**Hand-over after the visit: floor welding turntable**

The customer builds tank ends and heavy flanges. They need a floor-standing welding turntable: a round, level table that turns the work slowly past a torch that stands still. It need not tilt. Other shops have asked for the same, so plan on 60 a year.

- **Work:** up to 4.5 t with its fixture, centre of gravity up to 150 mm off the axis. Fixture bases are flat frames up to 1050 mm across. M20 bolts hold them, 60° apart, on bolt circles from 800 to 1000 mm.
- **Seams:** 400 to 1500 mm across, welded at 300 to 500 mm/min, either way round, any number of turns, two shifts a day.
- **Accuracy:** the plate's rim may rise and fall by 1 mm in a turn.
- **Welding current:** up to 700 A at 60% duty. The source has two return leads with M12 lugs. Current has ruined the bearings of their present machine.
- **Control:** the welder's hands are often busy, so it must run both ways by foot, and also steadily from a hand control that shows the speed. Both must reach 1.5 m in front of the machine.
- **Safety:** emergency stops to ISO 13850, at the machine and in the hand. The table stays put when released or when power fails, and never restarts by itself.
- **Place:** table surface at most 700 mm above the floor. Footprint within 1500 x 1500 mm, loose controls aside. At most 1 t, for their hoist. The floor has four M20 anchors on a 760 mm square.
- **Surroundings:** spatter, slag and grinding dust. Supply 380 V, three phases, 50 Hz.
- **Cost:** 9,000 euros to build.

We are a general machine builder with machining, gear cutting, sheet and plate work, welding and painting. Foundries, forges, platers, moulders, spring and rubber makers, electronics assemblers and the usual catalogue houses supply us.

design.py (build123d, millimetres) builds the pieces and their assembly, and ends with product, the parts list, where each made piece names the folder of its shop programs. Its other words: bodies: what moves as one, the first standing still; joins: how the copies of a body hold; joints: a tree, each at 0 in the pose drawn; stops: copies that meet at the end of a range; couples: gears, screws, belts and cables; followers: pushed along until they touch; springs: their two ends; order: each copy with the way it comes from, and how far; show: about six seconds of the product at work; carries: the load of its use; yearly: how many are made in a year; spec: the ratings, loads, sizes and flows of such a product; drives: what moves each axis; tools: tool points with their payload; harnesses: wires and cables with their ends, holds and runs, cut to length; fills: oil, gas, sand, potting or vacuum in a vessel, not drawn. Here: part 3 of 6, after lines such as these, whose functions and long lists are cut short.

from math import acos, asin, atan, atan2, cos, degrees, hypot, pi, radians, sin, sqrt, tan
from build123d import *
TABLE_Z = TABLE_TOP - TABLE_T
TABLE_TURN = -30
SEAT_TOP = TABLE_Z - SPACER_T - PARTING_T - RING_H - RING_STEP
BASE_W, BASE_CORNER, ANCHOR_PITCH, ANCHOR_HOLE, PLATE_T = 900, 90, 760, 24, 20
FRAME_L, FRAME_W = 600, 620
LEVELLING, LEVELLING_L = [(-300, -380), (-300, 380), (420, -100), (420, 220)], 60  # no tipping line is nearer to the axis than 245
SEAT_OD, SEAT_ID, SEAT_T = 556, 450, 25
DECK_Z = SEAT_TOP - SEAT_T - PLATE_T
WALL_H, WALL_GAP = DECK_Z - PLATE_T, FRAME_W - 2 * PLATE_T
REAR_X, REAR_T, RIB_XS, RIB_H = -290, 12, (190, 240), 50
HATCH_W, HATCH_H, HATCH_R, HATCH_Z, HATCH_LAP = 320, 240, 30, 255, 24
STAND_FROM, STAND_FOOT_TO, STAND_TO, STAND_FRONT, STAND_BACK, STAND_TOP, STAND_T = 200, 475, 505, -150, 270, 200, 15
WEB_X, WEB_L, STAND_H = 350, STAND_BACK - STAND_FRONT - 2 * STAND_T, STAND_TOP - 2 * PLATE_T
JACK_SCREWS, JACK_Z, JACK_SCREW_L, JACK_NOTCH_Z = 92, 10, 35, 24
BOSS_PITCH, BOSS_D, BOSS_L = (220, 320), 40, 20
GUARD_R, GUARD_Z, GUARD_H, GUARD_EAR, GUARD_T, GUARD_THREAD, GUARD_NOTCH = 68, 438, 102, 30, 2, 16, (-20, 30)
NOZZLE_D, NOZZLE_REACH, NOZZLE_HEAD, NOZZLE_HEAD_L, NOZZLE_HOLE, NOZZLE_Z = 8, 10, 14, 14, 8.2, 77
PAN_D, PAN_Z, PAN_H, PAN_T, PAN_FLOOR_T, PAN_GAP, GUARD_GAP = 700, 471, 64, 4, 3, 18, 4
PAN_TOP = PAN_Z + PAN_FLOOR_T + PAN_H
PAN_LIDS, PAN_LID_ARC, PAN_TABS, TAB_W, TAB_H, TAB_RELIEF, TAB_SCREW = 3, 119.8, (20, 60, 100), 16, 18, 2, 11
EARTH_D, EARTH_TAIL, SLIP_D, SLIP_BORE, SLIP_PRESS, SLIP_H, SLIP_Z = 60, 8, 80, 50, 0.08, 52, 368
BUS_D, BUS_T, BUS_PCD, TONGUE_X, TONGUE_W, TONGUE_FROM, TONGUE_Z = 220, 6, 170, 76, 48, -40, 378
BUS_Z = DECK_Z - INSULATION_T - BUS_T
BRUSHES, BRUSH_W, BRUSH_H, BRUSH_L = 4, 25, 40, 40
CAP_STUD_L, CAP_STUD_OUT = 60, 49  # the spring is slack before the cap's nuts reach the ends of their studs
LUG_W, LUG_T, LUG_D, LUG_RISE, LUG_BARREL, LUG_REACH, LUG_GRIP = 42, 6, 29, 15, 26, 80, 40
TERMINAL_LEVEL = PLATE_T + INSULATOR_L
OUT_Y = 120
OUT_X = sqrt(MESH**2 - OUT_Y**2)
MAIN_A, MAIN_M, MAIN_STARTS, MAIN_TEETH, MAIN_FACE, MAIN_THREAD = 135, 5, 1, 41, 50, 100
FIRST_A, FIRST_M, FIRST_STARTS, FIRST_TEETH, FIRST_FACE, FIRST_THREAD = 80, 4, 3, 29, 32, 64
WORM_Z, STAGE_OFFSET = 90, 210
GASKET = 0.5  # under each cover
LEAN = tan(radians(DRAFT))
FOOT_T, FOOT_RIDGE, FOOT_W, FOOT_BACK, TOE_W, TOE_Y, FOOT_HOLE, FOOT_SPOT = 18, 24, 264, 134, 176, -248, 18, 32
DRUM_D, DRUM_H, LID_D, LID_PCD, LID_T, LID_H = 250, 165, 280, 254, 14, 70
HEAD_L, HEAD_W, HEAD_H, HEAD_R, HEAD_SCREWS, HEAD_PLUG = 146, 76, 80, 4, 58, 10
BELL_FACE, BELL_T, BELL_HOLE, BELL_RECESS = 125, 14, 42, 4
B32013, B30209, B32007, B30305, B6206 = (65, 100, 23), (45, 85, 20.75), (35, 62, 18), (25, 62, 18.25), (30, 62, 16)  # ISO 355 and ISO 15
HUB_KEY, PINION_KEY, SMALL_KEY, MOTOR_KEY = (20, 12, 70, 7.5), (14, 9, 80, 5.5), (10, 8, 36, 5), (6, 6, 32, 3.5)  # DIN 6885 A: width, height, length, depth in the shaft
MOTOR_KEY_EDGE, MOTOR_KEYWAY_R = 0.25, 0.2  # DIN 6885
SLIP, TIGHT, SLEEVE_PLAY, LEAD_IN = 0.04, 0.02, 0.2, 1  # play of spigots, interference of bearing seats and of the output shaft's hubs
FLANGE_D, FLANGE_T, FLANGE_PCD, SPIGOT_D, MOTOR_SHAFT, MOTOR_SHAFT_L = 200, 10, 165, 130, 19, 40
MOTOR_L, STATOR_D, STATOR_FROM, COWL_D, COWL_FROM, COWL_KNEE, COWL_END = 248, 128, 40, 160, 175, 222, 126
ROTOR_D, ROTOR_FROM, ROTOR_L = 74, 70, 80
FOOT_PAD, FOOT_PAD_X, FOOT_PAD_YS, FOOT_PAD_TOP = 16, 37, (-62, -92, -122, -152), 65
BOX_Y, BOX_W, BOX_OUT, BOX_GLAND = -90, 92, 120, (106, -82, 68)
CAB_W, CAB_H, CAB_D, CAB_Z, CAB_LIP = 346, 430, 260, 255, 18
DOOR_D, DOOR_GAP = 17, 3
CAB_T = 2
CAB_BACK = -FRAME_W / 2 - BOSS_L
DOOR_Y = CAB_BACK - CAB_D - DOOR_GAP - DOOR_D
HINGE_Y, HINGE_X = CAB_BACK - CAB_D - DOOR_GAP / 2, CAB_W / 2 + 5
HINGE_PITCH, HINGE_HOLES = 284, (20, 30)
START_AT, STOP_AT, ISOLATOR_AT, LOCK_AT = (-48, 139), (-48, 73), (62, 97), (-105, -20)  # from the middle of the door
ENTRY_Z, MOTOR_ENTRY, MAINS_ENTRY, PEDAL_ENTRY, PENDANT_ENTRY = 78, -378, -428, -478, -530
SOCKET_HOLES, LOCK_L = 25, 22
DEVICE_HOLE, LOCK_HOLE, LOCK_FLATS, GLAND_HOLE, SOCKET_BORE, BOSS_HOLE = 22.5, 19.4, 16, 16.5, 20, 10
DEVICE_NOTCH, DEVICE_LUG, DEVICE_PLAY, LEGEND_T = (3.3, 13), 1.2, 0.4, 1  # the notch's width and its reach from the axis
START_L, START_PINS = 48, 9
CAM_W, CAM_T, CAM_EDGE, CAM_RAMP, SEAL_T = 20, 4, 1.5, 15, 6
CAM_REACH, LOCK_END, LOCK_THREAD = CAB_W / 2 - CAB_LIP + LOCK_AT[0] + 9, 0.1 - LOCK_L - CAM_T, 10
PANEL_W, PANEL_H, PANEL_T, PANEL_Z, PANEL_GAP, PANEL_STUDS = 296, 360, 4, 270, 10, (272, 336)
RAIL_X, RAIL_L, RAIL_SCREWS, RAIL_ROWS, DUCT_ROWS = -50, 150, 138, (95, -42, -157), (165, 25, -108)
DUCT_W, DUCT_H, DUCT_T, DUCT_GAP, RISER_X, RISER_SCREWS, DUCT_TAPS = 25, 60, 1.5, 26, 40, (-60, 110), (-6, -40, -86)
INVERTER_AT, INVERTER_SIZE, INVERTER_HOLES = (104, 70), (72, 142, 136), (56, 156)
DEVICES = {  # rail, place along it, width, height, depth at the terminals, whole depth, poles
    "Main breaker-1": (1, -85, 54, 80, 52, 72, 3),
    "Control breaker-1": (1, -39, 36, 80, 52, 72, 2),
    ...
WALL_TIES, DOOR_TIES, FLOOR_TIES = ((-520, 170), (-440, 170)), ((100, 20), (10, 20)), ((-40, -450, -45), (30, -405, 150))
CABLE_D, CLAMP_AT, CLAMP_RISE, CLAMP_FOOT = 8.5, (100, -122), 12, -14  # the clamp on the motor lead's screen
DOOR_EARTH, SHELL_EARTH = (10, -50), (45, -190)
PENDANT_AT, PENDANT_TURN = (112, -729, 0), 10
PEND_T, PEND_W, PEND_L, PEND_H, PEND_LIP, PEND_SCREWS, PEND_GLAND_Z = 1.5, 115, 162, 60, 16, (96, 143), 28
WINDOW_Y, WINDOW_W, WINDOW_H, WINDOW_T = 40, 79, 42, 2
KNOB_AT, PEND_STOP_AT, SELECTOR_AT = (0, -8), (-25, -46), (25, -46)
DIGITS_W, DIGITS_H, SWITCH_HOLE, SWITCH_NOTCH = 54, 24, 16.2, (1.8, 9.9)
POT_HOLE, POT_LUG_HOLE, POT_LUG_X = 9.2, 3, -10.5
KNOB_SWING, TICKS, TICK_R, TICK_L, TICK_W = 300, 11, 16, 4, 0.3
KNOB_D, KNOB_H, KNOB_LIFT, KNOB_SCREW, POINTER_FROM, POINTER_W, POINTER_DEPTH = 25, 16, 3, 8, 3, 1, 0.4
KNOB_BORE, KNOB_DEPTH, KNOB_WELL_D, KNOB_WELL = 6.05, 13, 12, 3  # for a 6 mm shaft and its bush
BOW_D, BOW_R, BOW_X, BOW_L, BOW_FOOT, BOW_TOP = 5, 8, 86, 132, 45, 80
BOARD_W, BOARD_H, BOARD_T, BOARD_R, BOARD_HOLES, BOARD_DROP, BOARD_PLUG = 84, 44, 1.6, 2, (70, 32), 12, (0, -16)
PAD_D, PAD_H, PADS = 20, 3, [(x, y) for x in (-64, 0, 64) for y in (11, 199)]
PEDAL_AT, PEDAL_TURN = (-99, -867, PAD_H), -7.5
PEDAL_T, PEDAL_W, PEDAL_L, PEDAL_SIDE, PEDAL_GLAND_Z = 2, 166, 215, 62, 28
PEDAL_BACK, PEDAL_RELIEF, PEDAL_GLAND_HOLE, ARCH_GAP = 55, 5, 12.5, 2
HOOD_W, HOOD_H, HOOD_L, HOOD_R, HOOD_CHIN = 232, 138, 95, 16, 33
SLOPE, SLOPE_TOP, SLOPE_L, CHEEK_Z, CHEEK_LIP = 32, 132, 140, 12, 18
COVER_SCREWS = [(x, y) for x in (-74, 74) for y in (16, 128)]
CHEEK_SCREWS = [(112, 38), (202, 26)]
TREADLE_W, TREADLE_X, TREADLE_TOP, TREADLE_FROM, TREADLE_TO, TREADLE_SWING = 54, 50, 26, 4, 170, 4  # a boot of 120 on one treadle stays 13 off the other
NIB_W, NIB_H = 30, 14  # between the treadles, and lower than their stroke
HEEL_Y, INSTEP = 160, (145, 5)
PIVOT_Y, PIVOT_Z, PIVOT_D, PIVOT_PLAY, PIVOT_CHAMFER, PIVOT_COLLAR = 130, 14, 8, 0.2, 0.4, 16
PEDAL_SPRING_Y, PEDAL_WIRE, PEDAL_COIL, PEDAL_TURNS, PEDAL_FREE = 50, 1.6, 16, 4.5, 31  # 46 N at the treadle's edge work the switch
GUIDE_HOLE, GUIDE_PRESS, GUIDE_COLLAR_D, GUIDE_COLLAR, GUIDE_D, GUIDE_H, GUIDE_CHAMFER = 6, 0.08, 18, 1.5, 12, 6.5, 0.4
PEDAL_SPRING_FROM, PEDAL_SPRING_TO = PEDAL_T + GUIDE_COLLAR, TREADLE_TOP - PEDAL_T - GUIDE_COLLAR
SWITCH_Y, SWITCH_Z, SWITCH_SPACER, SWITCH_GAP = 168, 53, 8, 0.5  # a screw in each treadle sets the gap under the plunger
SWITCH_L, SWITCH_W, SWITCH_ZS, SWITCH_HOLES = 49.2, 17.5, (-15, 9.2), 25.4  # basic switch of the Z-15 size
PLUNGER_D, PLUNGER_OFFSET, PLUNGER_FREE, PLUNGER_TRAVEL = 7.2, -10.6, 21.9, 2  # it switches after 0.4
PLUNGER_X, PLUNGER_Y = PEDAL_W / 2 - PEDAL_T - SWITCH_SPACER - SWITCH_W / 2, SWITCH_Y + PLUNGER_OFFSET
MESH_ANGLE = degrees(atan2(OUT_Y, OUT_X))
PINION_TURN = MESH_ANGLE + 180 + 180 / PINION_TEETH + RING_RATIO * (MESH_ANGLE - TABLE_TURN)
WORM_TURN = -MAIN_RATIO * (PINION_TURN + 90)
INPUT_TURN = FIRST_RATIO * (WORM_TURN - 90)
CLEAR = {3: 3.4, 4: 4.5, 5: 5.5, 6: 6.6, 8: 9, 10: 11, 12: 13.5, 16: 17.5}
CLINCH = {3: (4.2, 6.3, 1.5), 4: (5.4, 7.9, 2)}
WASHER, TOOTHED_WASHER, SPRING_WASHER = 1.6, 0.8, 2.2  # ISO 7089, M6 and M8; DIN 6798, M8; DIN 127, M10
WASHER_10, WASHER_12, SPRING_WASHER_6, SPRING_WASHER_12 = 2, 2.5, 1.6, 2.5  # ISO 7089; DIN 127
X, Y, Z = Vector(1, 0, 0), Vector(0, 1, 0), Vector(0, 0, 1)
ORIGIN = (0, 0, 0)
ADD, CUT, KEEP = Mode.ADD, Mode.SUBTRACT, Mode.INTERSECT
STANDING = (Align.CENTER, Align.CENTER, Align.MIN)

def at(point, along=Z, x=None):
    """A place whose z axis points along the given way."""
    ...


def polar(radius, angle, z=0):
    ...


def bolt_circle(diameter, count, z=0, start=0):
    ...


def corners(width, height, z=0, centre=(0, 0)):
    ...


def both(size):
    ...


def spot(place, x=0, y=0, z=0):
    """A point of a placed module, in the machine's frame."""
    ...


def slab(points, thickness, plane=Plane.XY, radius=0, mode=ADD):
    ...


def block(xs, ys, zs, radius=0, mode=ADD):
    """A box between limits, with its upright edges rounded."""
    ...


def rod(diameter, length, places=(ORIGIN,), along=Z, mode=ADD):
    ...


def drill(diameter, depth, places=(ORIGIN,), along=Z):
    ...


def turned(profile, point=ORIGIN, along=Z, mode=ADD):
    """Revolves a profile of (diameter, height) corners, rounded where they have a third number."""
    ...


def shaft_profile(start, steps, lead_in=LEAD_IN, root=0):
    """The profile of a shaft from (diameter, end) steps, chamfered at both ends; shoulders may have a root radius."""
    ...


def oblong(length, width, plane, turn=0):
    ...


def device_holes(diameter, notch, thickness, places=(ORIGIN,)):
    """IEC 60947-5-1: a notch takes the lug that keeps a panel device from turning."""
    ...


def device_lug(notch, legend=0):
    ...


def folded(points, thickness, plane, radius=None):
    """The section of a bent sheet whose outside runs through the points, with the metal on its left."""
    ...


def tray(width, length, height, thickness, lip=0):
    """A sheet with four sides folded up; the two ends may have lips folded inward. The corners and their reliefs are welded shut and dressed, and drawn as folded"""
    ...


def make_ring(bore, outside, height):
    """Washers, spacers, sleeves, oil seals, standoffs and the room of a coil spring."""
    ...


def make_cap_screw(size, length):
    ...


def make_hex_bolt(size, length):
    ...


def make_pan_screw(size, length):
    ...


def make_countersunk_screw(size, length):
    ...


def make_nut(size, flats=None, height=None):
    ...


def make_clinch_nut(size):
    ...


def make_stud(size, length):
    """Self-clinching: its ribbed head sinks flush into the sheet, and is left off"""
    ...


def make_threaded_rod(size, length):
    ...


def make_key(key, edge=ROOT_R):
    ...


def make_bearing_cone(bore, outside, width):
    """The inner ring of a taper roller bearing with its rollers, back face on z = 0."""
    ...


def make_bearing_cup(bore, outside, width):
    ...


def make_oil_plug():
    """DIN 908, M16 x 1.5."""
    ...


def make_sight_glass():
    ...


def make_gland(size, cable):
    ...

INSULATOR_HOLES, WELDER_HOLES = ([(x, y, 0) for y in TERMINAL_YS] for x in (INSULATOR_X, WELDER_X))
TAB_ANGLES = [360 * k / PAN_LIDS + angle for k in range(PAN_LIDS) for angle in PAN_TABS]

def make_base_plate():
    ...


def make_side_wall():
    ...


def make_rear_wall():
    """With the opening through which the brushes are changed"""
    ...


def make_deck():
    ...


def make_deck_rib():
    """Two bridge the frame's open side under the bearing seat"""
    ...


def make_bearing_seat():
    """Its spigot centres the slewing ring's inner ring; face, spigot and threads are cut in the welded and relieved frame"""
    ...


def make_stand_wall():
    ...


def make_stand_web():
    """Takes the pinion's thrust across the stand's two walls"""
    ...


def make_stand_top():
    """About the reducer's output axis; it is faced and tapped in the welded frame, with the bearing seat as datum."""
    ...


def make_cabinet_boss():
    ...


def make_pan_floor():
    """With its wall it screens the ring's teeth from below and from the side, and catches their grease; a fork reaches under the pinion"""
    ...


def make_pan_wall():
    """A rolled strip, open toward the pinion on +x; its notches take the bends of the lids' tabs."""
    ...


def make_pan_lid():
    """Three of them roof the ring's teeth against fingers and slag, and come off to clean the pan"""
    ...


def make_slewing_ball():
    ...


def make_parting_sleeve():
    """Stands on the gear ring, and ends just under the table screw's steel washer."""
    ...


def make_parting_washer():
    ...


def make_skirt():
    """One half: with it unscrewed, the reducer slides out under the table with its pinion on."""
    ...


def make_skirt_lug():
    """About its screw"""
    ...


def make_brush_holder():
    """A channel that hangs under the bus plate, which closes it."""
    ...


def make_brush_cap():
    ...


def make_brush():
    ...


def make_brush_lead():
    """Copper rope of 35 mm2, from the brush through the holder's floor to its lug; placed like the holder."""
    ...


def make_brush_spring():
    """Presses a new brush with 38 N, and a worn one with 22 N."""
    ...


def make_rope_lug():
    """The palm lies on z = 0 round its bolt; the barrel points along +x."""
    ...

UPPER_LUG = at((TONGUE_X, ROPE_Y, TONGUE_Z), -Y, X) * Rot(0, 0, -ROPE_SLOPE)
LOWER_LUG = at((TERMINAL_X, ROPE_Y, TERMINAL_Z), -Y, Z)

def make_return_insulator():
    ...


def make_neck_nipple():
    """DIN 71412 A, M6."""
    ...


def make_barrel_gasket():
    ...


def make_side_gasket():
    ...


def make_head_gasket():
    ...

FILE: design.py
# ======== Motor: its flange face lies on y = 0 and its shaft points to +y

def make_motor_case():
    fins = [(k - 4) * 10 for k in range(9)]
    with BuildPart() as case:
        with BuildSketch(Plane.XZ.offset(STATOR_FROM)):
            with Locations(*[(x, 0) for x in fins]):
                Rectangle(3, COWL_D)
            with Locations(*[(-COWL_D / 4, z) for z in fins]):
                Rectangle(COWL_D / 2, 3)
            Circle(COWL_D / 2 - 1, mode=KEEP)
            with PolarLocations(STATOR_D / 2, 4, 45):
                Circle(7)
        extrude(amount=COWL_FROM - STATOR_FROM)
        turned([(0, -3.5), (SPIGOT_D - SLIP, -3.5), (SPIGOT_D - SLIP, 0), (FLANGE_D, 0), (FLANGE_D, FLANGE_T + 2), (FLANGE_D - 4, FLANGE_T + 4), (FLANGE_D - 10, FLANGE_T + 4), (FLANGE_D - 13, FLANGE_T),
                (112, FLANGE_T), (120, STATOR_FROM - 10), (STATOR_D + 10, STATOR_FROM - 8), (STATOR_D + 10, STATOR_FROM), (STATOR_D, STATOR_FROM),
                (STATOR_D, COWL_FROM + 18), (60, COWL_FROM + 28), (0, COWL_FROM + 28)], along=-Y)
        for angle in (0, 25, 65, 90, 115, 155, 180, 205, 245, 270, 295, 335):
            out = Vector(cos(radians(angle)), 0, sin(radians(angle)))
            rib = Plane(origin=ORIGIN, x_dir=out, z_dir=out.cross(-Y))
            slab([(50, FLANGE_T), (FLANGE_D / 2 - 6, FLANGE_T), (FLANGE_D / 2 - 6, FLANGE_T + 2), (62, STATOR_FROM - 8), (50, STATOR_FROM - 8)], 4, rib.offset(-2))
        with Locations(*[(x, y, 0) for x in both(2 * FOOT_PAD_X) for y in FOOT_PAD_YS]):
            Box(FOOT_PAD, FOOT_PAD, 2 * FOOT_PAD_TOP)  # pads for bolt-on feet
        for out in (X, Z, -X, -Z):
            rod(12, COWL_D / 2 - 1.3, [(0, -COWL_FROM - 8, 0)], out)
        slab([(y, z) for y, z, _ in bolt_circle(BOX_W * 1.3, 4, start=45)], 42, Plane(origin=(40, BOX_Y, 0), x_dir=Y, z_dir=X), 5)
        slab([(y, z) for y, z, _ in bolt_circle(BOX_W * sqrt(2), 4, start=45)], BOX_OUT - 82, Plane(origin=(82, BOX_Y, 0), x_dir=Y, z_dir=X), 6)
        turned([(0, -24), (27, -24), (27, -17), (22, -17), (22, -15), (26, -15), (26, -5), (18, 0), (0, 0)], BOX_GLAND)
        drill(12, FLANGE_T, [(x, 0, z) for x, z, _ in bolt_circle(FLANGE_PCD, 4, start=45)], -Y)
        drill(20.1, MOTOR_L, [(0, 4, 0)], -Y)
        drill(ROTOR_D + 0.6, ROTOR_L + 0.2, [(0, 0.1 - ROTOR_FROM, 0)], -Y)
    return case.part


def make_motor_cowl():
    with BuildPart() as cowl:
        turned([(0, COWL_FROM), (COWL_D, COWL_FROM), (COWL_D, COWL_KNEE), (COWL_END, MOTOR_L), (0, MOTOR_L)], along=-Y)
        fillet([e for e in cowl.edges().filter_by(GeomType.CIRCLE) if e.arc_center.Y < -COWL_FROM - 1], 8)
        offset(amount=-1, openings=cowl.faces().sort_by(Axis.Y)[-1])
        with BuildSketch(Plane.XZ.offset(MOTOR_L)):
            with Locations(*[p for p in GridLocations(9.5, 9.5, 12, 12).local_locations if p.position.length < 53]):
                Rectangle(7, 7)
        extrude(amount=-2, mode=CUT)
        for out in (X, Z, -X, -Z):
            turned([(0, -0.8), (8, -0.8), (8, 1.5), (5, 3), (0, 3)], out * (COWL_D / 2) - Y * (COWL_FROM + 8), out)
    return cowl.part


def make_motor_lid():
    """The lid of the terminal box, with an ear for a screw at two corners."""
    ears = [(side * (BOX_W / 2 + 1), side * (BOX_W / 2 + 1), 0) for side in (-1, 1)]
    with BuildPart() as lid:
        block(both(BOX_W + 6), both(BOX_W + 6), (0, 5), 8)
        block(both(BOX_W), both(BOX_W), (5, 15), 10)
        fillet(lid.edges().group_by(Axis.Z)[-1], 4)
        rod(13, 7, ears)
        rod(8, 10, ears)
    return lid.part


def make_motor_plate():
    with BuildPart() as plate:
        turned([(COWL_D - 2, 74), (COWL_D - 0.5, 74), (COWL_D - 0.5, 152), (COWL_D - 2, 152)], along=-Y)
        block(both(43), (-MOTOR_L, 0), (0, COWL_D), mode=KEEP)
    return plate.part


def make_motor_rotor():
    """Shaft, key, cage rotor and fan, along z."""
    with BuildPart() as rotor:
        turned(shaft_profile(10 - MOTOR_L, [(34, -COWL_FROM - 33), (116, -COWL_FROM - 31), (20, -ROTOR_FROM - ROTOR_L), (ROTOR_D, -ROTOR_FROM),
                                            (20, 0), (MOTOR_SHAFT, MOTOR_SHAFT_L)]))
        add(Pos(MOTOR_SHAFT / 2 - MOTOR_KEY[3], 0, 22) * make_key(MOTOR_KEY, MOTOR_KEY_EDGE))
        for k in range(7):
            slab([(12, -COWL_FROM - 32), (66, -COWL_FROM - 32), (66, -COWL_KNEE - 4), (54, 10 - MOTOR_L), (12, 12 - MOTOR_L)], 2, Plane(Rot(0, 0, 360 * k / 7) * Location(Plane.XZ)))
    return rotor.part


# ======== Cabinet

HINGE_ZS = both(HINGE_PITCH)
HINGE_SCREW_ZS = [z + dz for z in HINGE_ZS for dz in both(HINGE_HOLES[1])]
DOOR_HOLES = [(-CAB_W / 2, y, HINGE_Y - HINGE_HOLES[0] / 2 - DOOR_Y) for y in HINGE_SCREW_ZS]
SHELL_HOLES = [(CAB_W / 2, HINGE_Y + HINGE_HOLES[0] / 2 - CAB_BACK, z) for z in HINGE_SCREW_ZS]
SOCKET_SCREWS = [(y, z) for entry in (PEDAL_ENTRY, PENDANT_ENTRY) for y, z, _ in corners(SOCKET_HOLES, SOCKET_HOLES, centre=(entry, ENTRY_Z))]


def make_cabinet_shell():
    """Back and sides in one sheet, about the middle of the back."""
    x = CAB_W / 2
    side = lambda places: [(x, y - CAB_BACK, z - CAB_Z) for y, z in places]
    with BuildPart() as shell:
        extrude(folded([(x - CAB_LIP, -CAB_D), (x, -CAB_D), (x, 0), (-x, 0), (-x, -CAB_D), (CAB_LIP - x, -CAB_D)], CAB_T, Plane.XY), CAB_H / 2, both=True)
        drill(BOSS_HOLE, CAB_T, [(u, 0, v) for u, v, _ in corners(*BOSS_PITCH)], -Y)
        drill(6, CAB_T, [(u, 0, v) for u, v, _ in corners(*PANEL_STUDS, centre=(0, PANEL_Z - CAB_Z))], -Y)
        drill(GLAND_HOLE, CAB_T, side([(MOTOR_ENTRY, ENTRY_Z), (MAINS_ENTRY, ENTRY_Z)]), -X)
        drill(SOCKET_BORE, CAB_T, side([(PEDAL_ENTRY, ENTRY_Z), (PENDANT_ENTRY, ENTRY_Z)]), -X)
        drill(CLEAR[3], CAB_T, side(SOCKET_SCREWS), -X)
        drill(CLINCH[4][0], CAB_T, SHELL_HOLES, -X)
    return shell.part


def make_cabinet_end():
    """Roof and floor, with a lip at the door."""
    x, lip, front = CAB_W / 2 - CAB_T, CAB_W / 2 - CAB_LIP - 0.3, CAB_T - CAB_D
    half = [(lip + 2, front + 3), (lip + 2, front), (x - 2, front), (x, front + 2), (x, -CAB_T - 2), (x - 2, -CAB_T)]
    with BuildPart() as end:
        slab(half + [(-u, v) for u, v in half[::-1]], CAB_T)
        extrude(folded([(-CAB_D, CAB_LIP), (-CAB_D, 0), (-CAB_T, 0)], CAB_T, Plane.YZ), lip, both=True)
    return end.part


def make_door_gasket():
    """The door's rim presses it by 40% against the start of the shell's bend"""
    with BuildPart() as gasket:
        block(both(CAB_W - 0.6), both(CAB_H - 0.6), (0, SEAL_T), 2)
        block(both(CAB_W - 2 * CAB_LIP + 4), both(CAB_H - 2 * CAB_LIP + 4), (0, SEAL_T), 2, CUT)
    return gasket.part


def make_door():
    """Face down, so that the hinge side lies at -x."""
    with BuildPart() as door:
        tray(CAB_W, CAB_H, DOOR_D, CAB_T)
        device_holes(DEVICE_HOLE, DEVICE_NOTCH, CAB_T, [(-x, y, 0) for x, y in (START_AT, STOP_AT, ISOLATOR_AT)])  # 22 mm devices
        with BuildSketch(), Locations((-LOCK_AT[0], LOCK_AT[1])):  # for an M19 cam lock with two flats
            Circle(LOCK_HOLE / 2)
            Rectangle(LOCK_FLATS + DEVICE_PLAY, 2 * LOCK_HOLE, mode=KEEP)
        extrude(amount=CAB_T, mode=CUT)
        drill(CLEAR[4], CAB_T, DOOR_HOLES, X)
    return door.part


def make_hinge_leaf(side):
    """side 1: on the cabinet, with the outer knuckles and the pin; -1: on the door."""
    with BuildPart() as leaf:
        slab([(0, -25), (side * 20, -25), (side * 20, 25), (0, 25)], 5, Plane.YZ.offset(-5), 2)
        rod(9.8, 50, [(0, 0, -25)])
        if side > 0:
            drill(10.4, 24.1, [(0, 0, -12.05)])
            rod(5, 52, [(0, 0, -25)])
        else:
            drill(10.4, 13, [(0, 0, -25), (0, 0, 12)])
            drill(5.05, 50, [(0, 0, -25)])
        for z in both(HINGE_HOLES[1]):
            turned([(0, 0), (8.96, 0), (4.3, 2.33), (4.3, 5), (0, 5)], (0, side * HINGE_HOLES[0] / 2, z), -X, CUT)
    return leaf.part


def make_lock_case():
    with BuildPart() as case:
        turned([(12, 0.1 - LOCK_L), (19, 0.1 - LOCK_L), (19, 0), (23, 0), (21, 5), (16, 5), (16, 2), (12, 2)])
        for x in both(LOCK_FLATS):
            block(sorted((x, 2 * x)), both(LOCK_HOLE), (-LOCK_L, 0), mode=CUT)
    return case.part


def make_lock_plug():
    """With its key in it."""
    with BuildPart() as plug:
        turned([(0, -LOCK_L), (11.9, -LOCK_L), (11.9, 2), (15.9, 2), (15.9, 5), (0, 5)])
        block(both(8), both(8), (LOCK_END, -LOCK_L), 1.5)
        slab([(-4, 5), (4, 5), (4, 10), (11, 14), (11, 24), (5, 30), (-5, 30), (-11, 24), (-11, 14), (-4, 10)], 2, Plane.YZ.offset(-1))
        drill(5, 2, [(-1, 0, 25)], X)
        drill(4, LOCK_THREAD, [(0, 0, LOCK_END)])
    return plug.part


def make_lock_cam():
    ramp = (CAM_T - CAM_EDGE) / tan(radians(CAM_RAMP))
    with BuildPart() as cam:
        block((-CAM_REACH, CAM_W / 2), both(CAM_W), (0, CAM_T), 3)
        block(both(8.2), both(8.2), (0, CAM_T), 1, CUT)
        slab([(CAM_W / 2, CAM_EDGE), (CAM_W / 2, CAM_T), (CAM_W / 2 - ramp, CAM_T)], CAM_REACH + CAM_W, Plane.YZ.offset(-CAM_REACH), mode=CUT)  # draws the door in
    return cam.part


def make_legend(hole, notch, outside):
    with BuildPart() as legend:
        rod(outside, LEGEND_T)
        device_holes(hole, notch, LEGEND_T)
    return legend.part


def make_button_case(thread, notch, bezel, height, stroke, well=0, legend=0):
    with BuildPart() as case:
        turned(shaft_profile(-24, [(thread, 0), (bezel, height)], 0.8))
        device_lug(notch, legend)
        drill(10, 2 + stroke, [(0, 0, -3)], -Z)
        drill(6.1, height + 3, [(0, 0, -3)])
        if well:
            drill(well, height, [(0, 0, 2)])
    return case.part


def make_lighted_button_case():
    """Contact, lamp and their four screw terminals lie in a barrel that passes the 22 mm hole."""
    with BuildPart() as case:
        add(make_button_case(22, DEVICE_NOTCH, 30, 10, 3, well=23.2))
        turned(shaft_profile(-START_L, [(21, -20)]))
        for side in (-1, 1):
            drill(5, 6, [(x, side * 11, 6 - START_L) for x in both(START_PINS)], Y * -side)
    return case.part


def make_button_head(steps, start):
    with BuildPart() as head:
        turned([(0, -5), (9.9, -5), (9.9, -3), (6, -3), (6, start), (0, start)])
        turned(shaft_profile(start, steps, 2))
    return head.part


def make_contact_block(width, height, depth):
    """Clips onto the barrel of a 22 mm operator."""
    with BuildPart() as contacts:
        block(both(width), both(height), (-14 - depth, -14), 3)
        drill(22, 10, [(0, 0, -14)], -Z)
        drill(6, 4, corners(width / 2, height - 12, -14 - depth))
    return contacts.part


def make_isolator_plate():
    with BuildPart() as plate:
        block(both(66), both(66), (0, 6), 4)
        turned([(8, -24), (22, -24), (22, 6), (62, 6), (60, 22), (55, 22), (55, 18), (8, 18)])
        device_lug(DEVICE_NOTCH)
        drill(12, 3, [(0, 0, -24)])
        for angle in (60, 90):
            slab([(-3, 9), (3, 9), (3, 17), (-3, 17)], 6, Plane(origin=polar(26, angle), x_dir=polar(1, angle + 90), z_dir=polar(1, angle)), mode=CUT)  # padlock slots
    return plate.part


def make_isolator_knob():
    with BuildPart() as knob:
        turned([(0, -24), (11.9, -24), (11.9, -21), (7.9, -21), (7.9, 18), (54.5, 18), (54.5, 24), (0, 24)])
        slab([(-7, -27), (7, -27), (5, 27), (-5, 27)], 17, Plane.XY.offset(24), 4)
        fillet(knob.edges().group_by(Axis.Z)[-1], 2)
    return knob.part


def make_socket():
    with BuildPart() as socket:
        block(both(32), both(32), (0, 2.5), 3)
        turned([(0, -14), (19, -14), (19, 0), (22, 0), (22, 14), (0, 14)])
        drill(CLEAR[3], 2.5, corners(SOCKET_HOLES, SOCKET_HOLES))
    return socket.part


PLUG_L = 55


def make_plug():
    with BuildPart() as plug:
        turned([(0, 14), (22, 14), (22, 6), (27, 6), (27, 20), (24, 22), (21, 22), (21, 40), (14, 45), (14, PLUG_L), (0, PLUG_L)])
        block(both(26), both(9), (PLUG_L - 8, PLUG_L), 2)
        rod(5.5, 14, [(x, -7, PLUG_L - 4) for x in both(19)], Y)
    return plug.part


RAIL_HOLES = [(RAIL_X + x, y, 0) for y in RAIL_ROWS for x in both(RAIL_SCREWS)]
DUCT_HOLES = [(RAIL_X + x, y, 0) for y in DUCT_ROWS for x in both(RAIL_SCREWS)] + [(RISER_X, y, 0) for y in RISER_SCREWS]
PANEL_HOLES = RAIL_HOLES + DUCT_HOLES + corners(*INVERTER_HOLES, centre=INVERTER_AT) + [(CLAMP_AT[0] + CLAMP_FOOT, CLAMP_AT[1], 0)]


def make_mounting_plate():
    with BuildPart() as plate:
        block(both(PANEL_W), both(PANEL_H), (0, PANEL_T), 5)
        drill(7, PANEL_T, corners(*PANEL_STUDS))
        drill(4, PANEL_T, PANEL_HOLES)  # M4
    return plate.part


def make_rail():
    """EN 60715, 35 x 7.5."""
    half = [(13.5, 0), (13.5, 6.5), (17.5, 6.5), (17.5, 7.5), (12.5, 7.5), (12.5, 1)]
    with BuildPart() as rail:
        slab(half + [(-y, z) for y, z in half[::-1]], RAIL_L, Plane.YZ.offset(-RAIL_L / 2))
        drill(CLEAR[4], 1, [(x, 0, 0) for x in both(RAIL_SCREWS)])
    return rail.part


RISER_ENDS = (DUCT_ROWS[-1] - DUCT_W / 2, DUCT_ROWS[0] + DUCT_W / 2)


def make_slotted_duct(ends, screws, branches):
    """The fingers are broken out where wires or another duct leave it."""
    with BuildPart() as duct:
        block(ends, both(DUCT_W), (0, DUCT_H))
        block(ends, both(DUCT_W - 2 * DUCT_T), (DUCT_T, DUCT_H), mode=CUT)
        with Locations((sum(ends) / 2, 0, 8)), GridLocations(12.5, 0, int((ends[1] - ends[0]) / 12.5) - 1, 1):
            Box(6, DUCT_W, DUCT_H, align=STANDING, mode=CUT)
        for x in branches:
            block([x + u for u in both(DUCT_GAP)], both(DUCT_W), (8, DUCT_H), mode=CUT)
        drill(CLEAR[4], DUCT_T, [(x, 0, 0) for x in screws])
    return duct.part


def make_duct():
    return make_slotted_duct(both(RAIL_L), both(RAIL_SCREWS), [x - RAIL_X for x in DUCT_TAPS])


def make_riser_duct():
    return make_slotted_duct(RISER_ENDS, RISER_SCREWS, [*DUCT_ROWS, DUCT_ROWS[-1] + DUCT_W])


def make_duct_lid(ends):
    with BuildPart() as lid:
        block(ends, both(DUCT_W + 2 * DUCT_T), (DUCT_H - 5, DUCT_H + DUCT_T))
        block(ends, both(DUCT_W), (0, DUCT_H), mode=CUT)
    return lid.part


def make_tie_mount():
    with BuildPart() as mount:
        block(both(20), both(20), (0, 1.5), 2)
        block(both(10), both(8), (1.5, 5))
        block(both(5), both(8), (1.5, 3.5), mode=CUT)
    return mount.part


def make_screen_clamp():
    """Grips a cable all round on its bared braid, and earths that to the mounting plate."""
    with BuildPart() as clamp:
        block((CLAMP_FOOT - 6, 2), both(10), (0, 1), 1)
        block(both(2), both(10), (0, CLAMP_RISE))
        rod(CABLE_D + 2, 10, [(0, -5, CLAMP_RISE)], Y)
        drill(CABLE_D, 10, [(0, -5, CLAMP_RISE)], Y)
        drill(CLEAR[4], 1, [(CLAMP_FOOT, 0, 0)])
    return clamp.part


def make_earth_stud():
    with BuildPart() as stud:
        turned(shaft_profile(0, [(14, 3), (6, 15)], 0.5))
    return stud.part


def make_rail_device(width, height, shoulder, depth, poles):
    """A unit that clips on the rail, with its terminal screws in two shoulders."""
    half = [(0, 7.5), (17.5, 7.5), (17.5, 4), (height / 2, 4), (height / 2, shoulder), (height / 2 - 14, shoulder), (height / 2 - 14, depth)]
    with BuildPart() as device:
        slab(half[1:] + [(-y, z) for y, z in half[:0:-1]], width, Plane.YZ.offset(-width / 2))
        drill(min(7, width / poles - 2), 4, [((k + 0.5) * width / poles - width / 2, y, shoulder) for k in range(poles) for y in both(height - 14)], -Z)
    return device.part


def make_breaker(width, height, shoulder, depth, poles):
    with BuildPart() as breaker:
        add(make_rail_device(width, height, shoulder, depth, poles))
        block(both(width - 6), (2, 9), (depth, depth + 10), 1)
    return breaker.part


def make_inverter():
    width, height, depth = INVERTER_SIZE
    with BuildPart() as inverter:
        block(both(width), both(height + 26), (0, 3), 4)
        block(both(width), both(height), (3, depth), 4)
        with Locations((0, 0, 8)), GridLocations(8, 0, 8, 1):
            Box(5, height, 32, align=STANDING, mode=CUT)
        block(both(54), (-5, 62), (depth, depth + 4), 3)
        block(both(42), (38, 55), (depth + 3, depth + 4), mode=CUT)
        rod(14, 9, [(0, 18, depth + 4)])
        drill(CLEAR[4], 3, corners(*INVERTER_HOLES))
    return inverter.part


# ======== Pendant

BOW_ENDS = [(side * PEND_W / 2, y, BOW_FOOT) for side in (-1, 1) for y in both(BOW_L)]


def make_pendant_box():
    top = PEND_H - PEND_T
    with BuildPart() as box:
        tray(PEND_W, PEND_L, top, PEND_T, PEND_LIP)
        drill(CLINCH[3][0], PEND_T, corners(*PEND_SCREWS, top), -Z)
        drill(GLAND_HOLE, PEND_T, [(0, -PEND_L / 2, PEND_GLAND_Z)], Y)
        drill(BOW_D + 0.1, PEND_W, BOW_ENDS[:2], X)
    return box.part


def make_pendant_bow():
    """A wire handle that stands above the buttons."""
    foot, y = PEND_W / 2 - PEND_T, BOW_L / 2
    with BuildPart() as bow:
        with BuildLine():
            FilletPolyline((foot, -y, BOW_FOOT), (BOW_X, -y, BOW_FOOT), (BOW_X, -y, BOW_TOP), (BOW_X, y, BOW_TOP), (BOW_X, y, BOW_FOOT), (foot, y, BOW_FOOT), radius=BOW_R)
        with BuildSketch(Plane(origin=(foot, -y, BOW_FOOT), z_dir=X)):
            Circle(BOW_D / 2)
        sweep()
    return bow.part


def make_pendant_lid():
    with BuildPart() as lid:
        block(both(PEND_W), both(PEND_L), (0, PEND_T), 2)
        block(both(DIGITS_W), [WINDOW_Y + y for y in both(DIGITS_H)], (0, PEND_T), 2, CUT)
        drill(CLEAR[3], PEND_T, corners(*PEND_SCREWS))
        drill(CLINCH[3][0], PEND_T, corners(*BOARD_HOLES, centre=(0, WINDOW_Y)))
        device_holes(SWITCH_HOLE, SWITCH_NOTCH, PEND_T, [(*PEND_STOP_AT, 0), (*SELECTOR_AT, 0)])  # 16 mm devices
        drill(POT_HOLE, PEND_T, [(*KNOB_AT, 0)])
        drill(POT_LUG_HOLE, PEND_T, [(KNOB_AT[0] + POT_LUG_X, KNOB_AT[1], 0)])
        with BuildSketch(Plane.XY.offset(PEND_T)):
            with Locations(KNOB_AT), PolarLocations(TICK_R, TICKS, 90 - KNOB_SWING / 2, KNOB_SWING, endpoint=True):
                Rectangle(TICK_L, TICK_W)
        extrude(amount=-TICK_W, mode=CUT)
    return lid.part


def make_window():
    with BuildPart() as window:
        block(both(WINDOW_W), both(WINDOW_H), (0, WINDOW_T), 1.5)
    return window.part


def make_display_board():
    with BuildPart() as board:
        block(both(BOARD_W), both(BOARD_H), (0, BOARD_T), BOARD_R)
        drill(3.2, BOARD_T, corners(*BOARD_HOLES))
    return board.part


def make_potentiometer():
    """Its bush stands on z = 0."""
    with BuildPart() as case:
        turned([(0, -13), (24, -13), (24, 0), (9, 0), (9, 6), (6.05, 6), (6.05, -2), (12, -2), (12, -4), (0, -4)])
        block(both(16), (8, 18), (-8, -6))
        rod(POT_LUG_HOLE - DEVICE_PLAY, DEVICE_LUG, [(POT_LUG_X, 0, 0)])
    return case.part


def make_potentiometer_shaft():
    with BuildPart() as shaft:
        turned([(0, -4), (11.9, -4), (11.9, -2), (6, -2), (6, 16), (0, 16)])
    return shaft.part


KNOB_PROFILE = [(16, KNOB_H), (18, KNOB_H - 1), (19, 3), (KNOB_D, 2), (KNOB_D, 0)]


def make_knob():
    with BuildPart() as knob:
        turned([(0, 0), (0, KNOB_H), *KNOB_PROFILE])
        drill(KNOB_BORE, KNOB_DEPTH)
        drill(KNOB_WELL_D, KNOB_WELL)
        drill(3, KNOB_D / 2, [(0, 0, KNOB_SCREW)], -Y)  # M3
        extrude(oblong(KNOB_D, POINTER_W, Plane((0, POINTER_FROM + KNOB_D / 2, KNOB_H)), 90), -POINTER_DEPTH, mode=CUT)
    return knob.part


def make_selector_knob():
    with BuildPart() as knob:
        add(make_button_head([(17, 12)], 7))
        block(both(5), (-11, 10), (9, 20), 2)
    return knob.part


# ======== Pedal

SLOPE_PLANE = Plane(Pos(0, HOOD_L, SLOPE_TOP) * Rot(-SLOPE, 0, 0))
SWITCH_STUDS = [(SWITCH_Y + y, SWITCH_Z) for y in both(SWITCH_HOLES)]
GUIDE_HOLES = [(x, PEDAL_SPRING_Y, PEDAL_T) for x in both(2 * TREADLE_X)]
PEDAL_INSIDE, PIVOT_L = PEDAL_W / 2 - PEDAL_T, PEDAL_W - 2 * PIVOT_PLAY


def make_pedal_base():
    x, bend, rear = PEDAL_W / 2, 2 * PEDAL_T, PEDAL_L - PEDAL_RELIEF
    with BuildPart() as base:
        extrude(folded([(0, 0), (PEDAL_L, 0), (PEDAL_L, PEDAL_BACK)], PEDAL_T, Plane.YZ), x - bend - 1, both=True)
        extrude(folded([(-PEDAL_RELIEF, NIB_H), (-PEDAL_RELIEF, 0), (0, 0)], PEDAL_T, Plane.YZ), NIB_W / 2, both=True)
        extrude(folded([(-x, PEDAL_SIDE), (-x, 0), (x, 0), (x, PEDAL_SIDE)], PEDAL_T, Plane.XZ.offset(-HOOD_L - PEDAL_RELIEF)), PEDAL_L - HOOD_L - 2 * PEDAL_RELIEF, dir=Y)
        slab([*((y, under_slope(y, 2 * bend)) for y in (HOOD_L, rear)), (rear, SLOPE_TOP)], PEDAL_W, Plane.YZ.offset(-x), mode=CUT)  # clears the cheeks' lips
        drill(PIVOT_D + PIVOT_PLAY, PEDAL_W, [(-x, PIVOT_Y, PIVOT_Z)], X)
        drill(4, PEDAL_W, [(-x, *hole) for hole in SWITCH_STUDS], X)
        drill(CLINCH[4][0], PEDAL_W, [(-x, *hole) for hole in CHEEK_SCREWS], X)
        drill(GUIDE_HOLE, PEDAL_T, GUIDE_HOLES, -Z)
        drill(PEDAL_GLAND_HOLE, PEDAL_T, [(0, PEDAL_L, PEDAL_GLAND_Z)], -Y)
    return base.part


def make_treadle():
    """A channel: its heel is the upper stop, and its toe meets the base at the end of the swing."""
    x, toe = TREADLE_W / 2, PEDAL_T + (PIVOT_Y - TREADLE_FROM) * tan(radians(TREADLE_SWING))
    with BuildPart() as treadle:
        extrude(folded([(x, PEDAL_T), (x, TREADLE_TOP), (-x, TREADLE_TOP), (-x, PEDAL_T)], PEDAL_T, Plane.XZ.offset(-TREADLE_FROM)), TREADLE_TO - TREADLE_FROM, dir=Y)
        slab([(TREADLE_FROM, PEDAL_T), (HEEL_Y, PEDAL_T), INSTEP, (TREADLE_FROM, toe)], TREADLE_W, Plane.YZ.offset(-x), mode=CUT)
        drill(PIVOT_D + PIVOT_PLAY, TREADLE_W, [(-x, PIVOT_Y, PIVOT_Z)], X)
        drill(GUIDE_HOLE, PEDAL_T, [(0, PEDAL_SPRING_Y, TREADLE_TOP)], -Z)
        drill(CLINCH[4][0], PEDAL_T, [(u, PLUNGER_Y, TREADLE_TOP) for u in both(2 * (PLUNGER_X - TREADLE_X))], -Z)  # the outer one takes the setting screw's nut
    return treadle.part


def make_treadle_pin():
    with BuildPart() as pin:
        turned(shaft_profile(-PIVOT_L / 2, [(PIVOT_D, PIVOT_L / 2)], PIVOT_CHAMFER))
    return pin.part


SIDE_SPACER, MIDDLE_SPACER = (gap - 2 * PIVOT_PLAY for gap in (PEDAL_INSIDE - TREADLE_X - TREADLE_W / 2, 2 * TREADLE_X - TREADLE_W))


def make_treadle_spacer():
    return make_ring(PIVOT_D + PIVOT_PLAY, PIVOT_COLLAR, SIDE_SPACER)

def make_middle_spacer():
    return make_ring(PIVOT_D + PIVOT_PLAY, PIVOT_COLLAR, MIDDLE_SPACER)


def make_treadle_spring():
    return make_ring(PEDAL_COIL - 2 * PEDAL_WIRE, PEDAL_COIL, PEDAL_SPRING_TO - PEDAL_SPRING_FROM)


def make_spring_guide():
    """Pressed into the sheet up to its collar, on which the spring stands"""
    with BuildPart() as guide:
        turned(shaft_profile(-PEDAL_T, [(GUIDE_HOLE + GUIDE_PRESS, 0), (GUIDE_COLLAR_D, GUIDE_COLLAR), (GUIDE_D, GUIDE_H)], GUIDE_CHAMFER))
    return guide.part


def make_microswitch():
    """Plunger down, about the middle between its two fixing holes."""
    with BuildPart() as switch:
        block(both(SWITCH_W), both(SWITCH_L), SWITCH_ZS, 2)
        drill(4.2, SWITCH_W, [(-SWITCH_W / 2, y, 0) for y in both(SWITCH_HOLES)], X)
        turned([(0, 0), (PLUNGER_D + 0.1, 0), (PLUNGER_D + 0.1, 2), (10, 2), (10, 4 + PLUNGER_TRAVEL), (0, 4 + PLUNGER_TRAVEL)], (0, PLUNGER_OFFSET, SWITCH_ZS[0]), mode=CUT)
    return switch.part


def make_microswitch_plunger():
    with BuildPart() as plunger:
        turned(shaft_profile(-PLUNGER_FREE, [(PLUNGER_D, SWITCH_ZS[0] + 2), (9.9, SWITCH_ZS[0] + 4)], 1.8))
    return plunger.part


def make_pedal_hood():
    x = HOOD_W / 2
    with BuildPart() as hood:
        extrude(folded([(x, 0), (x, HOOD_H), (-x, HOOD_H), (-x, 0)], PEDAL_T, Plane.XZ, HOOD_R), HOOD_L, dir=Y)
        slab([(0, 0), (HOOD_CHIN, 0), (0, HOOD_CHIN)], HOOD_W, Plane.YZ.offset(-x), mode=CUT)
    return hood.part


def make_hood_arch():
    """Closes the hood behind: it stops the boot where the hood is still wide, and shuts the switches off from fingers and spatter."""
    top = HOOD_H - PEDAL_T
    with BuildPart() as arch:
        block(both(HOOD_W - 2 * PEDAL_T), (0, top), (0, PEDAL_T))
        fillet(arch.edges().filter_by(Axis.Z).group_by(Axis.Y)[-1], HOOD_R)
        block(both(PEDAL_W), (0, PEDAL_T + ARCH_GAP), (0, PEDAL_T), mode=CUT)
        for x in both(2 * TREADLE_X):
            block([x + u for u in both(TREADLE_W + 2 * ARCH_GAP)], (0, TREADLE_TOP + ARCH_GAP), (0, PEDAL_T), mode=CUT)
    return arch.part


def under_slope(y, depth):
    return SLOPE_TOP - depth / cos(radians(SLOPE)) - (y - HOOD_L) * tan(radians(SLOPE))


def make_rubber_foot():
    with BuildPart() as foot:
        turned([(0, -PAD_H), (PAD_D - PAD_H, -PAD_H), (PAD_D, 0), (0, 0)])
    return foot.part


def make_right_cheek():
    x, bend = PEDAL_W / 2 + PEDAL_T, 2 * PEDAL_T
    edge = lambda y: under_slope(y, bend + 1)
    with BuildPart() as cheek:
        slab([(HOOD_L, CHEEK_Z), (PEDAL_L, CHEEK_Z), (PEDAL_L, edge(PEDAL_L)), (HOOD_L, edge(HOOD_L))], PEDAL_T, Plane.YZ.offset(PEDAL_W / 2))
        section = Plane(origin=SLOPE_PLANE.from_local_coords((0, 5, 0)), x_dir=X, z_dir=-SLOPE_PLANE.y_dir)
        extrude(folded([(x, -bend - 2), (x, 0), (x - CHEEK_LIP, 0)], PEDAL_T, section), SLOPE_L - 8, dir=SLOPE_PLANE.y_dir)
        drill(CLINCH[4][0], PEDAL_T, [SLOPE_PLANE.from_local_coords(p) for p in COVER_SCREWS[2:]], -SLOPE_PLANE.z_dir)
        drill(CLEAR[4], PEDAL_T, [(x, *hole) for hole in CHEEK_SCREWS], -X)
    return cheek.part


def make_left_cheek():
    return mirror(make_right_cheek(), Plane.YZ)


def make_pedal_cover():
    with BuildPart() as cover:
        block(both(PEDAL_W + 2 * PEDAL_T), (0, SLOPE_L), (0, PEDAL_T), 6)
        drill(CLEAR[4], PEDAL_T, COVER_SCREWS)
    return cover.part


# ======== Where the modules lie

FLIP, UNDER = Rot(180, 0, 0), Pos(0, 0, -GASKET)
ENDS = (FLIP, Pos(0, 0, 0))
TABLE = Pos(0, 0, TABLE_Z) * Rot(0, 0, TABLE_TURN)
EARTH = Pos(0, 0, SLIP_Z) * Rot(0, 0, TABLE_TURN)
PAN = Pos(0, 0, PAN_TOP) * Rot(0, 0, MESH_ANGLE)
REAR = at((REAR_X, 0, HATCH_Z), -X, -Y)
DRIVE = Pos(OUT_X, OUT_Y, STAND_TOP)
JACK_BAR = at((STAND_TO, OUT_Y, STAND_TOP - PLATE_T), X, Y)
JACK_TIP = FOOT_W / 2 - (JACK_SCREWS - 10) / 2 * LEAN
NOZZLE = at((OUT_X + GUARD_R, OUT_Y, GUARD_Z + NOZZLE_Z), X)
LID = DRIVE * Pos(0, 0, DRUM_H)
OUTPUT = DRIVE * Rot(0, 0, PINION_TURN)
BARREL = DRIVE * at((0, -MAIN_A, WORM_Z), X, Y)
WORM = BARREL * Rot(0, 0, WORM_TURN)
SMALL = BARREL * Pos(0, 0, STAGE_OFFSET)
HEAD = at(spot(SMALL, 0, FIRST_A), Y, -Z)
INPUT = HEAD * Rot(0, 0, INPUT_TURN)
BELL = HEAD * Pos(0, 0, -HEAD_L / 2) * FLIP
MOTOR = Pos(*spot(HEAD, z=-BELL_FACE))
CABINET = Pos(0, CAB_BACK, CAB_Z)
BACK = at((0, CAB_BACK, CAB_Z), -Y, X)
STUDS = at((0, CAB_BACK, PANEL_Z), -Y, X)
PANEL = STUDS * Pos(0, 0, CAB_T + PANEL_GAP + PANEL_T)
FRONT = at((0, DOOR_Y, CAB_Z), -Y, X)
START, STOP, ISOLATOR, LOCK = (FRONT * Pos(*place) for place in (START_AT, STOP_AT, ISOLATOR_AT, LOCK_AT))
SIDE = at((CAB_W / 2, 0, 0), X, Y)
IN_PENDANT, IN_CABINET = (Pos(0, 0, -thickness) * FLIP for thickness in (PEND_T, CAB_T))
LEGEND = Pos(0, 0, LEGEND_T)
PENDANT = Pos(*PENDANT_AT) * Rot(0, 0, PENDANT_TURN)
FACE = PENDANT * Pos(0, 0, PEND_H)
KNOB, PEND_STOP, SELECTOR, WINDOW = (FACE * Pos(*place) for place in (KNOB_AT, PEND_STOP_AT, SELECTOR_AT, (0, WINDOW_Y)))
PEND_GLAND = PENDANT * at((0, -PEND_L / 2, PEND_GLAND_Z), -Y, X)
PEDAL = Pos(*PEDAL_AT) * Rot(0, 0, PEDAL_TURN)
PEDAL_SLOPE = PEDAL * Location(SLOPE_PLANE)
PEDAL_GLAND = PEDAL * at((0, PEDAL_L, PEDAL_GLAND_Z), Y, X)
SIDES = (-1, 1)
BRUSH_Z = BUS_Z - BRUSH_H / 2
RETURN_BOLTS = [*((lug * Pos(0, 0, -BUS_T), BUS_T + LUG_T) for lug in (UPPER_LUG, LOWER_LUG)), *((Pos(x, y, TERMINAL_LEVEL), BUS_T) for x, y, _ in WELDER_HOLES)]  # place, grip
ON_RAIL = {copy: PANEL * Pos(x, RAIL_ROWS[rail - 1]) for copy, (rail, x, *_) in DEVICES.items()}
DEVICE_SIZE = {copy: row[2:] for copy, row in DEVICES.items()}
TIE_MOUNTS = [*(SIDE * Pos(*place) * IN_CABINET for place in WALL_TIES), *(FRONT * Pos(*place) * IN_CABINET for place in DOOR_TIES),
              *(Pos(x, y, CAB_Z - CAB_H / 2 + CAB_T) * Rot(0, 0, turn) for x, y, turn in FLOOR_TIES)]
SCREEN_CLAMP = PANEL * Pos(*CLAMP_AT)
DOOR_STUD, SHELL_STUD = EARTH_STUDS = FRONT * Pos(*DOOR_EARTH) * IN_CABINET, BACK * Pos(*SHELL_EARTH, CAB_T)


if __name__ == "__main__":
    side_wall, deck_rib, boss, ball, cabinet_end = make_side_wall(), make_deck_rib(), make_cabinet_boss(), make_slewing_ball(), make_cabinet_end()
    holder, brush, brush_spring, brush_cap, lug = make_brush_holder(), make_brush(), make_brush_spring(), make_brush_cap(), make_rope_lug()
    out_cone, out_cup, worm_cone, worm_cup = make_bearing_cone(*B32013), make_bearing_cup(*B32013), make_bearing_cone(*B30209), make_bearing_cup(*B30209)
    oil_plug, gland, gland_nut, socket, plug = make_oil_plug(), make_gland(16, CABLE_D), make_nut(16, 22, 5), make_socket(), make_plug()
    earth_stud, lock_washer, duct_lid = make_earth_stud(), make_ring(6.4, 11, 0.7), make_duct_lid(both(RAIL_L))
    fixed_leaf, door_leaf, rail, duct = make_hinge_leaf(1), make_hinge_leaf(-1), make_rail(), make_duct()
    relay, tie_mount = make_rail_device(*DEVICE_SIZE["Relay-1"]), make_tie_mount()
    device_nut, small_device_nut, panel_spacer, standoff = make_nut(22, 27, 6), make_nut(16, 19, 4), make_ring(6.4, 12, PANEL_GAP), make_ring(3, 4.2, BOARD_DROP)
    bow, treadle, treadle_spring, spring_guide, treadle_spacer = make_pendant_bow(), make_treadle(), make_treadle_spring(), make_spring_guide(), make_treadle_spacer()
    sight_glass, barrel_gasket, side_gasket, head_gasket = make_sight_glass(), make_barrel_gasket(), make_side_gasket(), make_head_gasket()
    switch, plunger, brush_lead, nipple, rubber_foot = make_microswitch(), make_microswitch_plunger(), make_brush_lead(), make_neck_nipple(), make_rubber_foot()
    jack_screw, levelling_screw, nut_10, nut_16 = make_hex_bolt(10, JACK_SCREW_L), make_hex_bolt(16, LEVELLING_L), make_nut(10), make_nut(16)
    cap_6x12, cap_6x20, cap_6x25, cap_6x30, cap_8x20 = (make_cap_screw(*size) for size in ((6, 12), (6, 20), (6, 25), (6, 30), (8, 20)))
    cap_8x30, cap_8x35, cap_10x30, cap_12x60, cap_16x70 = (make_cap_screw(*size) for size in ((8, 30), (8, 35), (10, 30), (12, 60), (16, 70)))
    hex_6x20, hex_8x16, hex_8x25, hex_10x30, hex_12x40, hex_16x40 = (make_hex_bolt(*size) for size in ((6, 20), (8, 16), (8, 25), (10, 30), (12, 40), (16, 40)))
    pan_3x6, pan_3x8, pan_4x8, sunk_4x12 = make_pan_screw(3, 6), make_pan_screw(3, 8), make_pan_screw(4, 8), make_countersunk_screw(4, 12)
    nut_3, nut_4, nut_6, clinch_3, clinch_4 = make_nut(3), make_nut(4), make_nut(6), make_clinch_nut(3), make_clinch_nut(4)
    washer_6, washer_8, washer_16, toothed_8 = make_ring(6.4, 12, WASHER), make_ring(8.4, 16, WASHER), make_ring(17, 30, 3), make_ring(8.4, 15, TOOTHED_WASHER)
    stud_4x35, stud_6x25, hub_key, pinion_key = make_stud(4, 35), make_stud(6, 25), make_key(HUB_KEY), make_key(PINION_KEY)
    hex_4x8, hex_10x25, sunk_8x20, spring_washer = make_hex_bolt(4, 8), make_hex_bolt(10, 25), make_countersunk_screw(8, 20), make_ring(10.2, 18.1, SPRING_WASHER)
    switch_spacer, lock_nut_4 = make_ring(4.3, 8, SWITCH_SPACER), make_nut(4, height=5)
    stand_wall, pan_lid, skirt, skirt_lug, insulator = make_stand_wall(), make_pan_lid(), make_skirt(), make_skirt_lug(), make_return_insulator()
    cap_stud, pan_4x6, nut_5, nut_12, lock_nut_6 = make_threaded_rod(5, CAP_STUD_L), make_pan_screw(4, 6), make_nut(5), make_nut(12), make_nut(6, height=7)
    washer_10, washer_12 = make_ring(10.5, 20, WASHER_10), make_ring(13, 24, WASHER_12)
    parting_sleeve, parting_washer = make_parting_sleeve(), make_parting_washer()
    spring_washer_6, spring_washer_12 = make_ring(6.1, 11.8, SPRING_WASHER_6), make_ring(12.2, 21.1, SPRING_WASHER_12)

    assembly = Compound(children=[
        Pos(0, 0, 0) * make_base_plate(),  # Base plate-1
        *[at((0, y, PLATE_T), -Y, X) * side_wall for y in (-WALL_GAP / 2, FRAME_W / 2)],  # Side wall
        at((REAR_X, 0, PLATE_T), X, Y) * make_rear_wall(),  # Rear wall-1
        *[at((x, 0, DECK_Z - RIB_H), X, Y) * deck_rib for x in RIB_XS],  # Deck rib
        Pos(0, 0, DECK_Z) * make_deck(),  # Deck-1
        Pos(0, 0, SEAT_TOP - SEAT_T) * make_bearing_seat(),  # Bearing seat-1
        Pos(0, 0, PAN_Z) * make_pan_floor(),  # Pan floor-1
        PAN * Pos(0, 0, -PAN_H) * make_pan_wall(),  # Pan wall-1
        *[PAN * Rot(0, 0, 360 * k / PAN_LIDS) * pan_lid for k in range(PAN_LIDS)],  # Pan lid
        *[PAN * at(polar(PAN_D / 2 + GUARD_T, angle, -TAB_SCREW), polar(1, angle)) * pan_4x6 for angle in TAB_ANGLES],  # Pan lid screw
        *[at((STAND_FROM, y, PLATE_T), -Y, X) * stand_wall for y in (STAND_FRONT + STAND_T, STAND_BACK)],  # Stand wall
        at((WEB_X, STAND_FRONT + STAND_T, PLATE_T), X, Y) * make_stand_web(),  # Stand web-1
        DRIVE * Pos(0, 0, -PLATE_T) * make_stand_top(),  # Stand top-1
        *[Pos(*p, LEVELLING_L) * levelling_screw for p in LEVELLING],  # Levelling screw
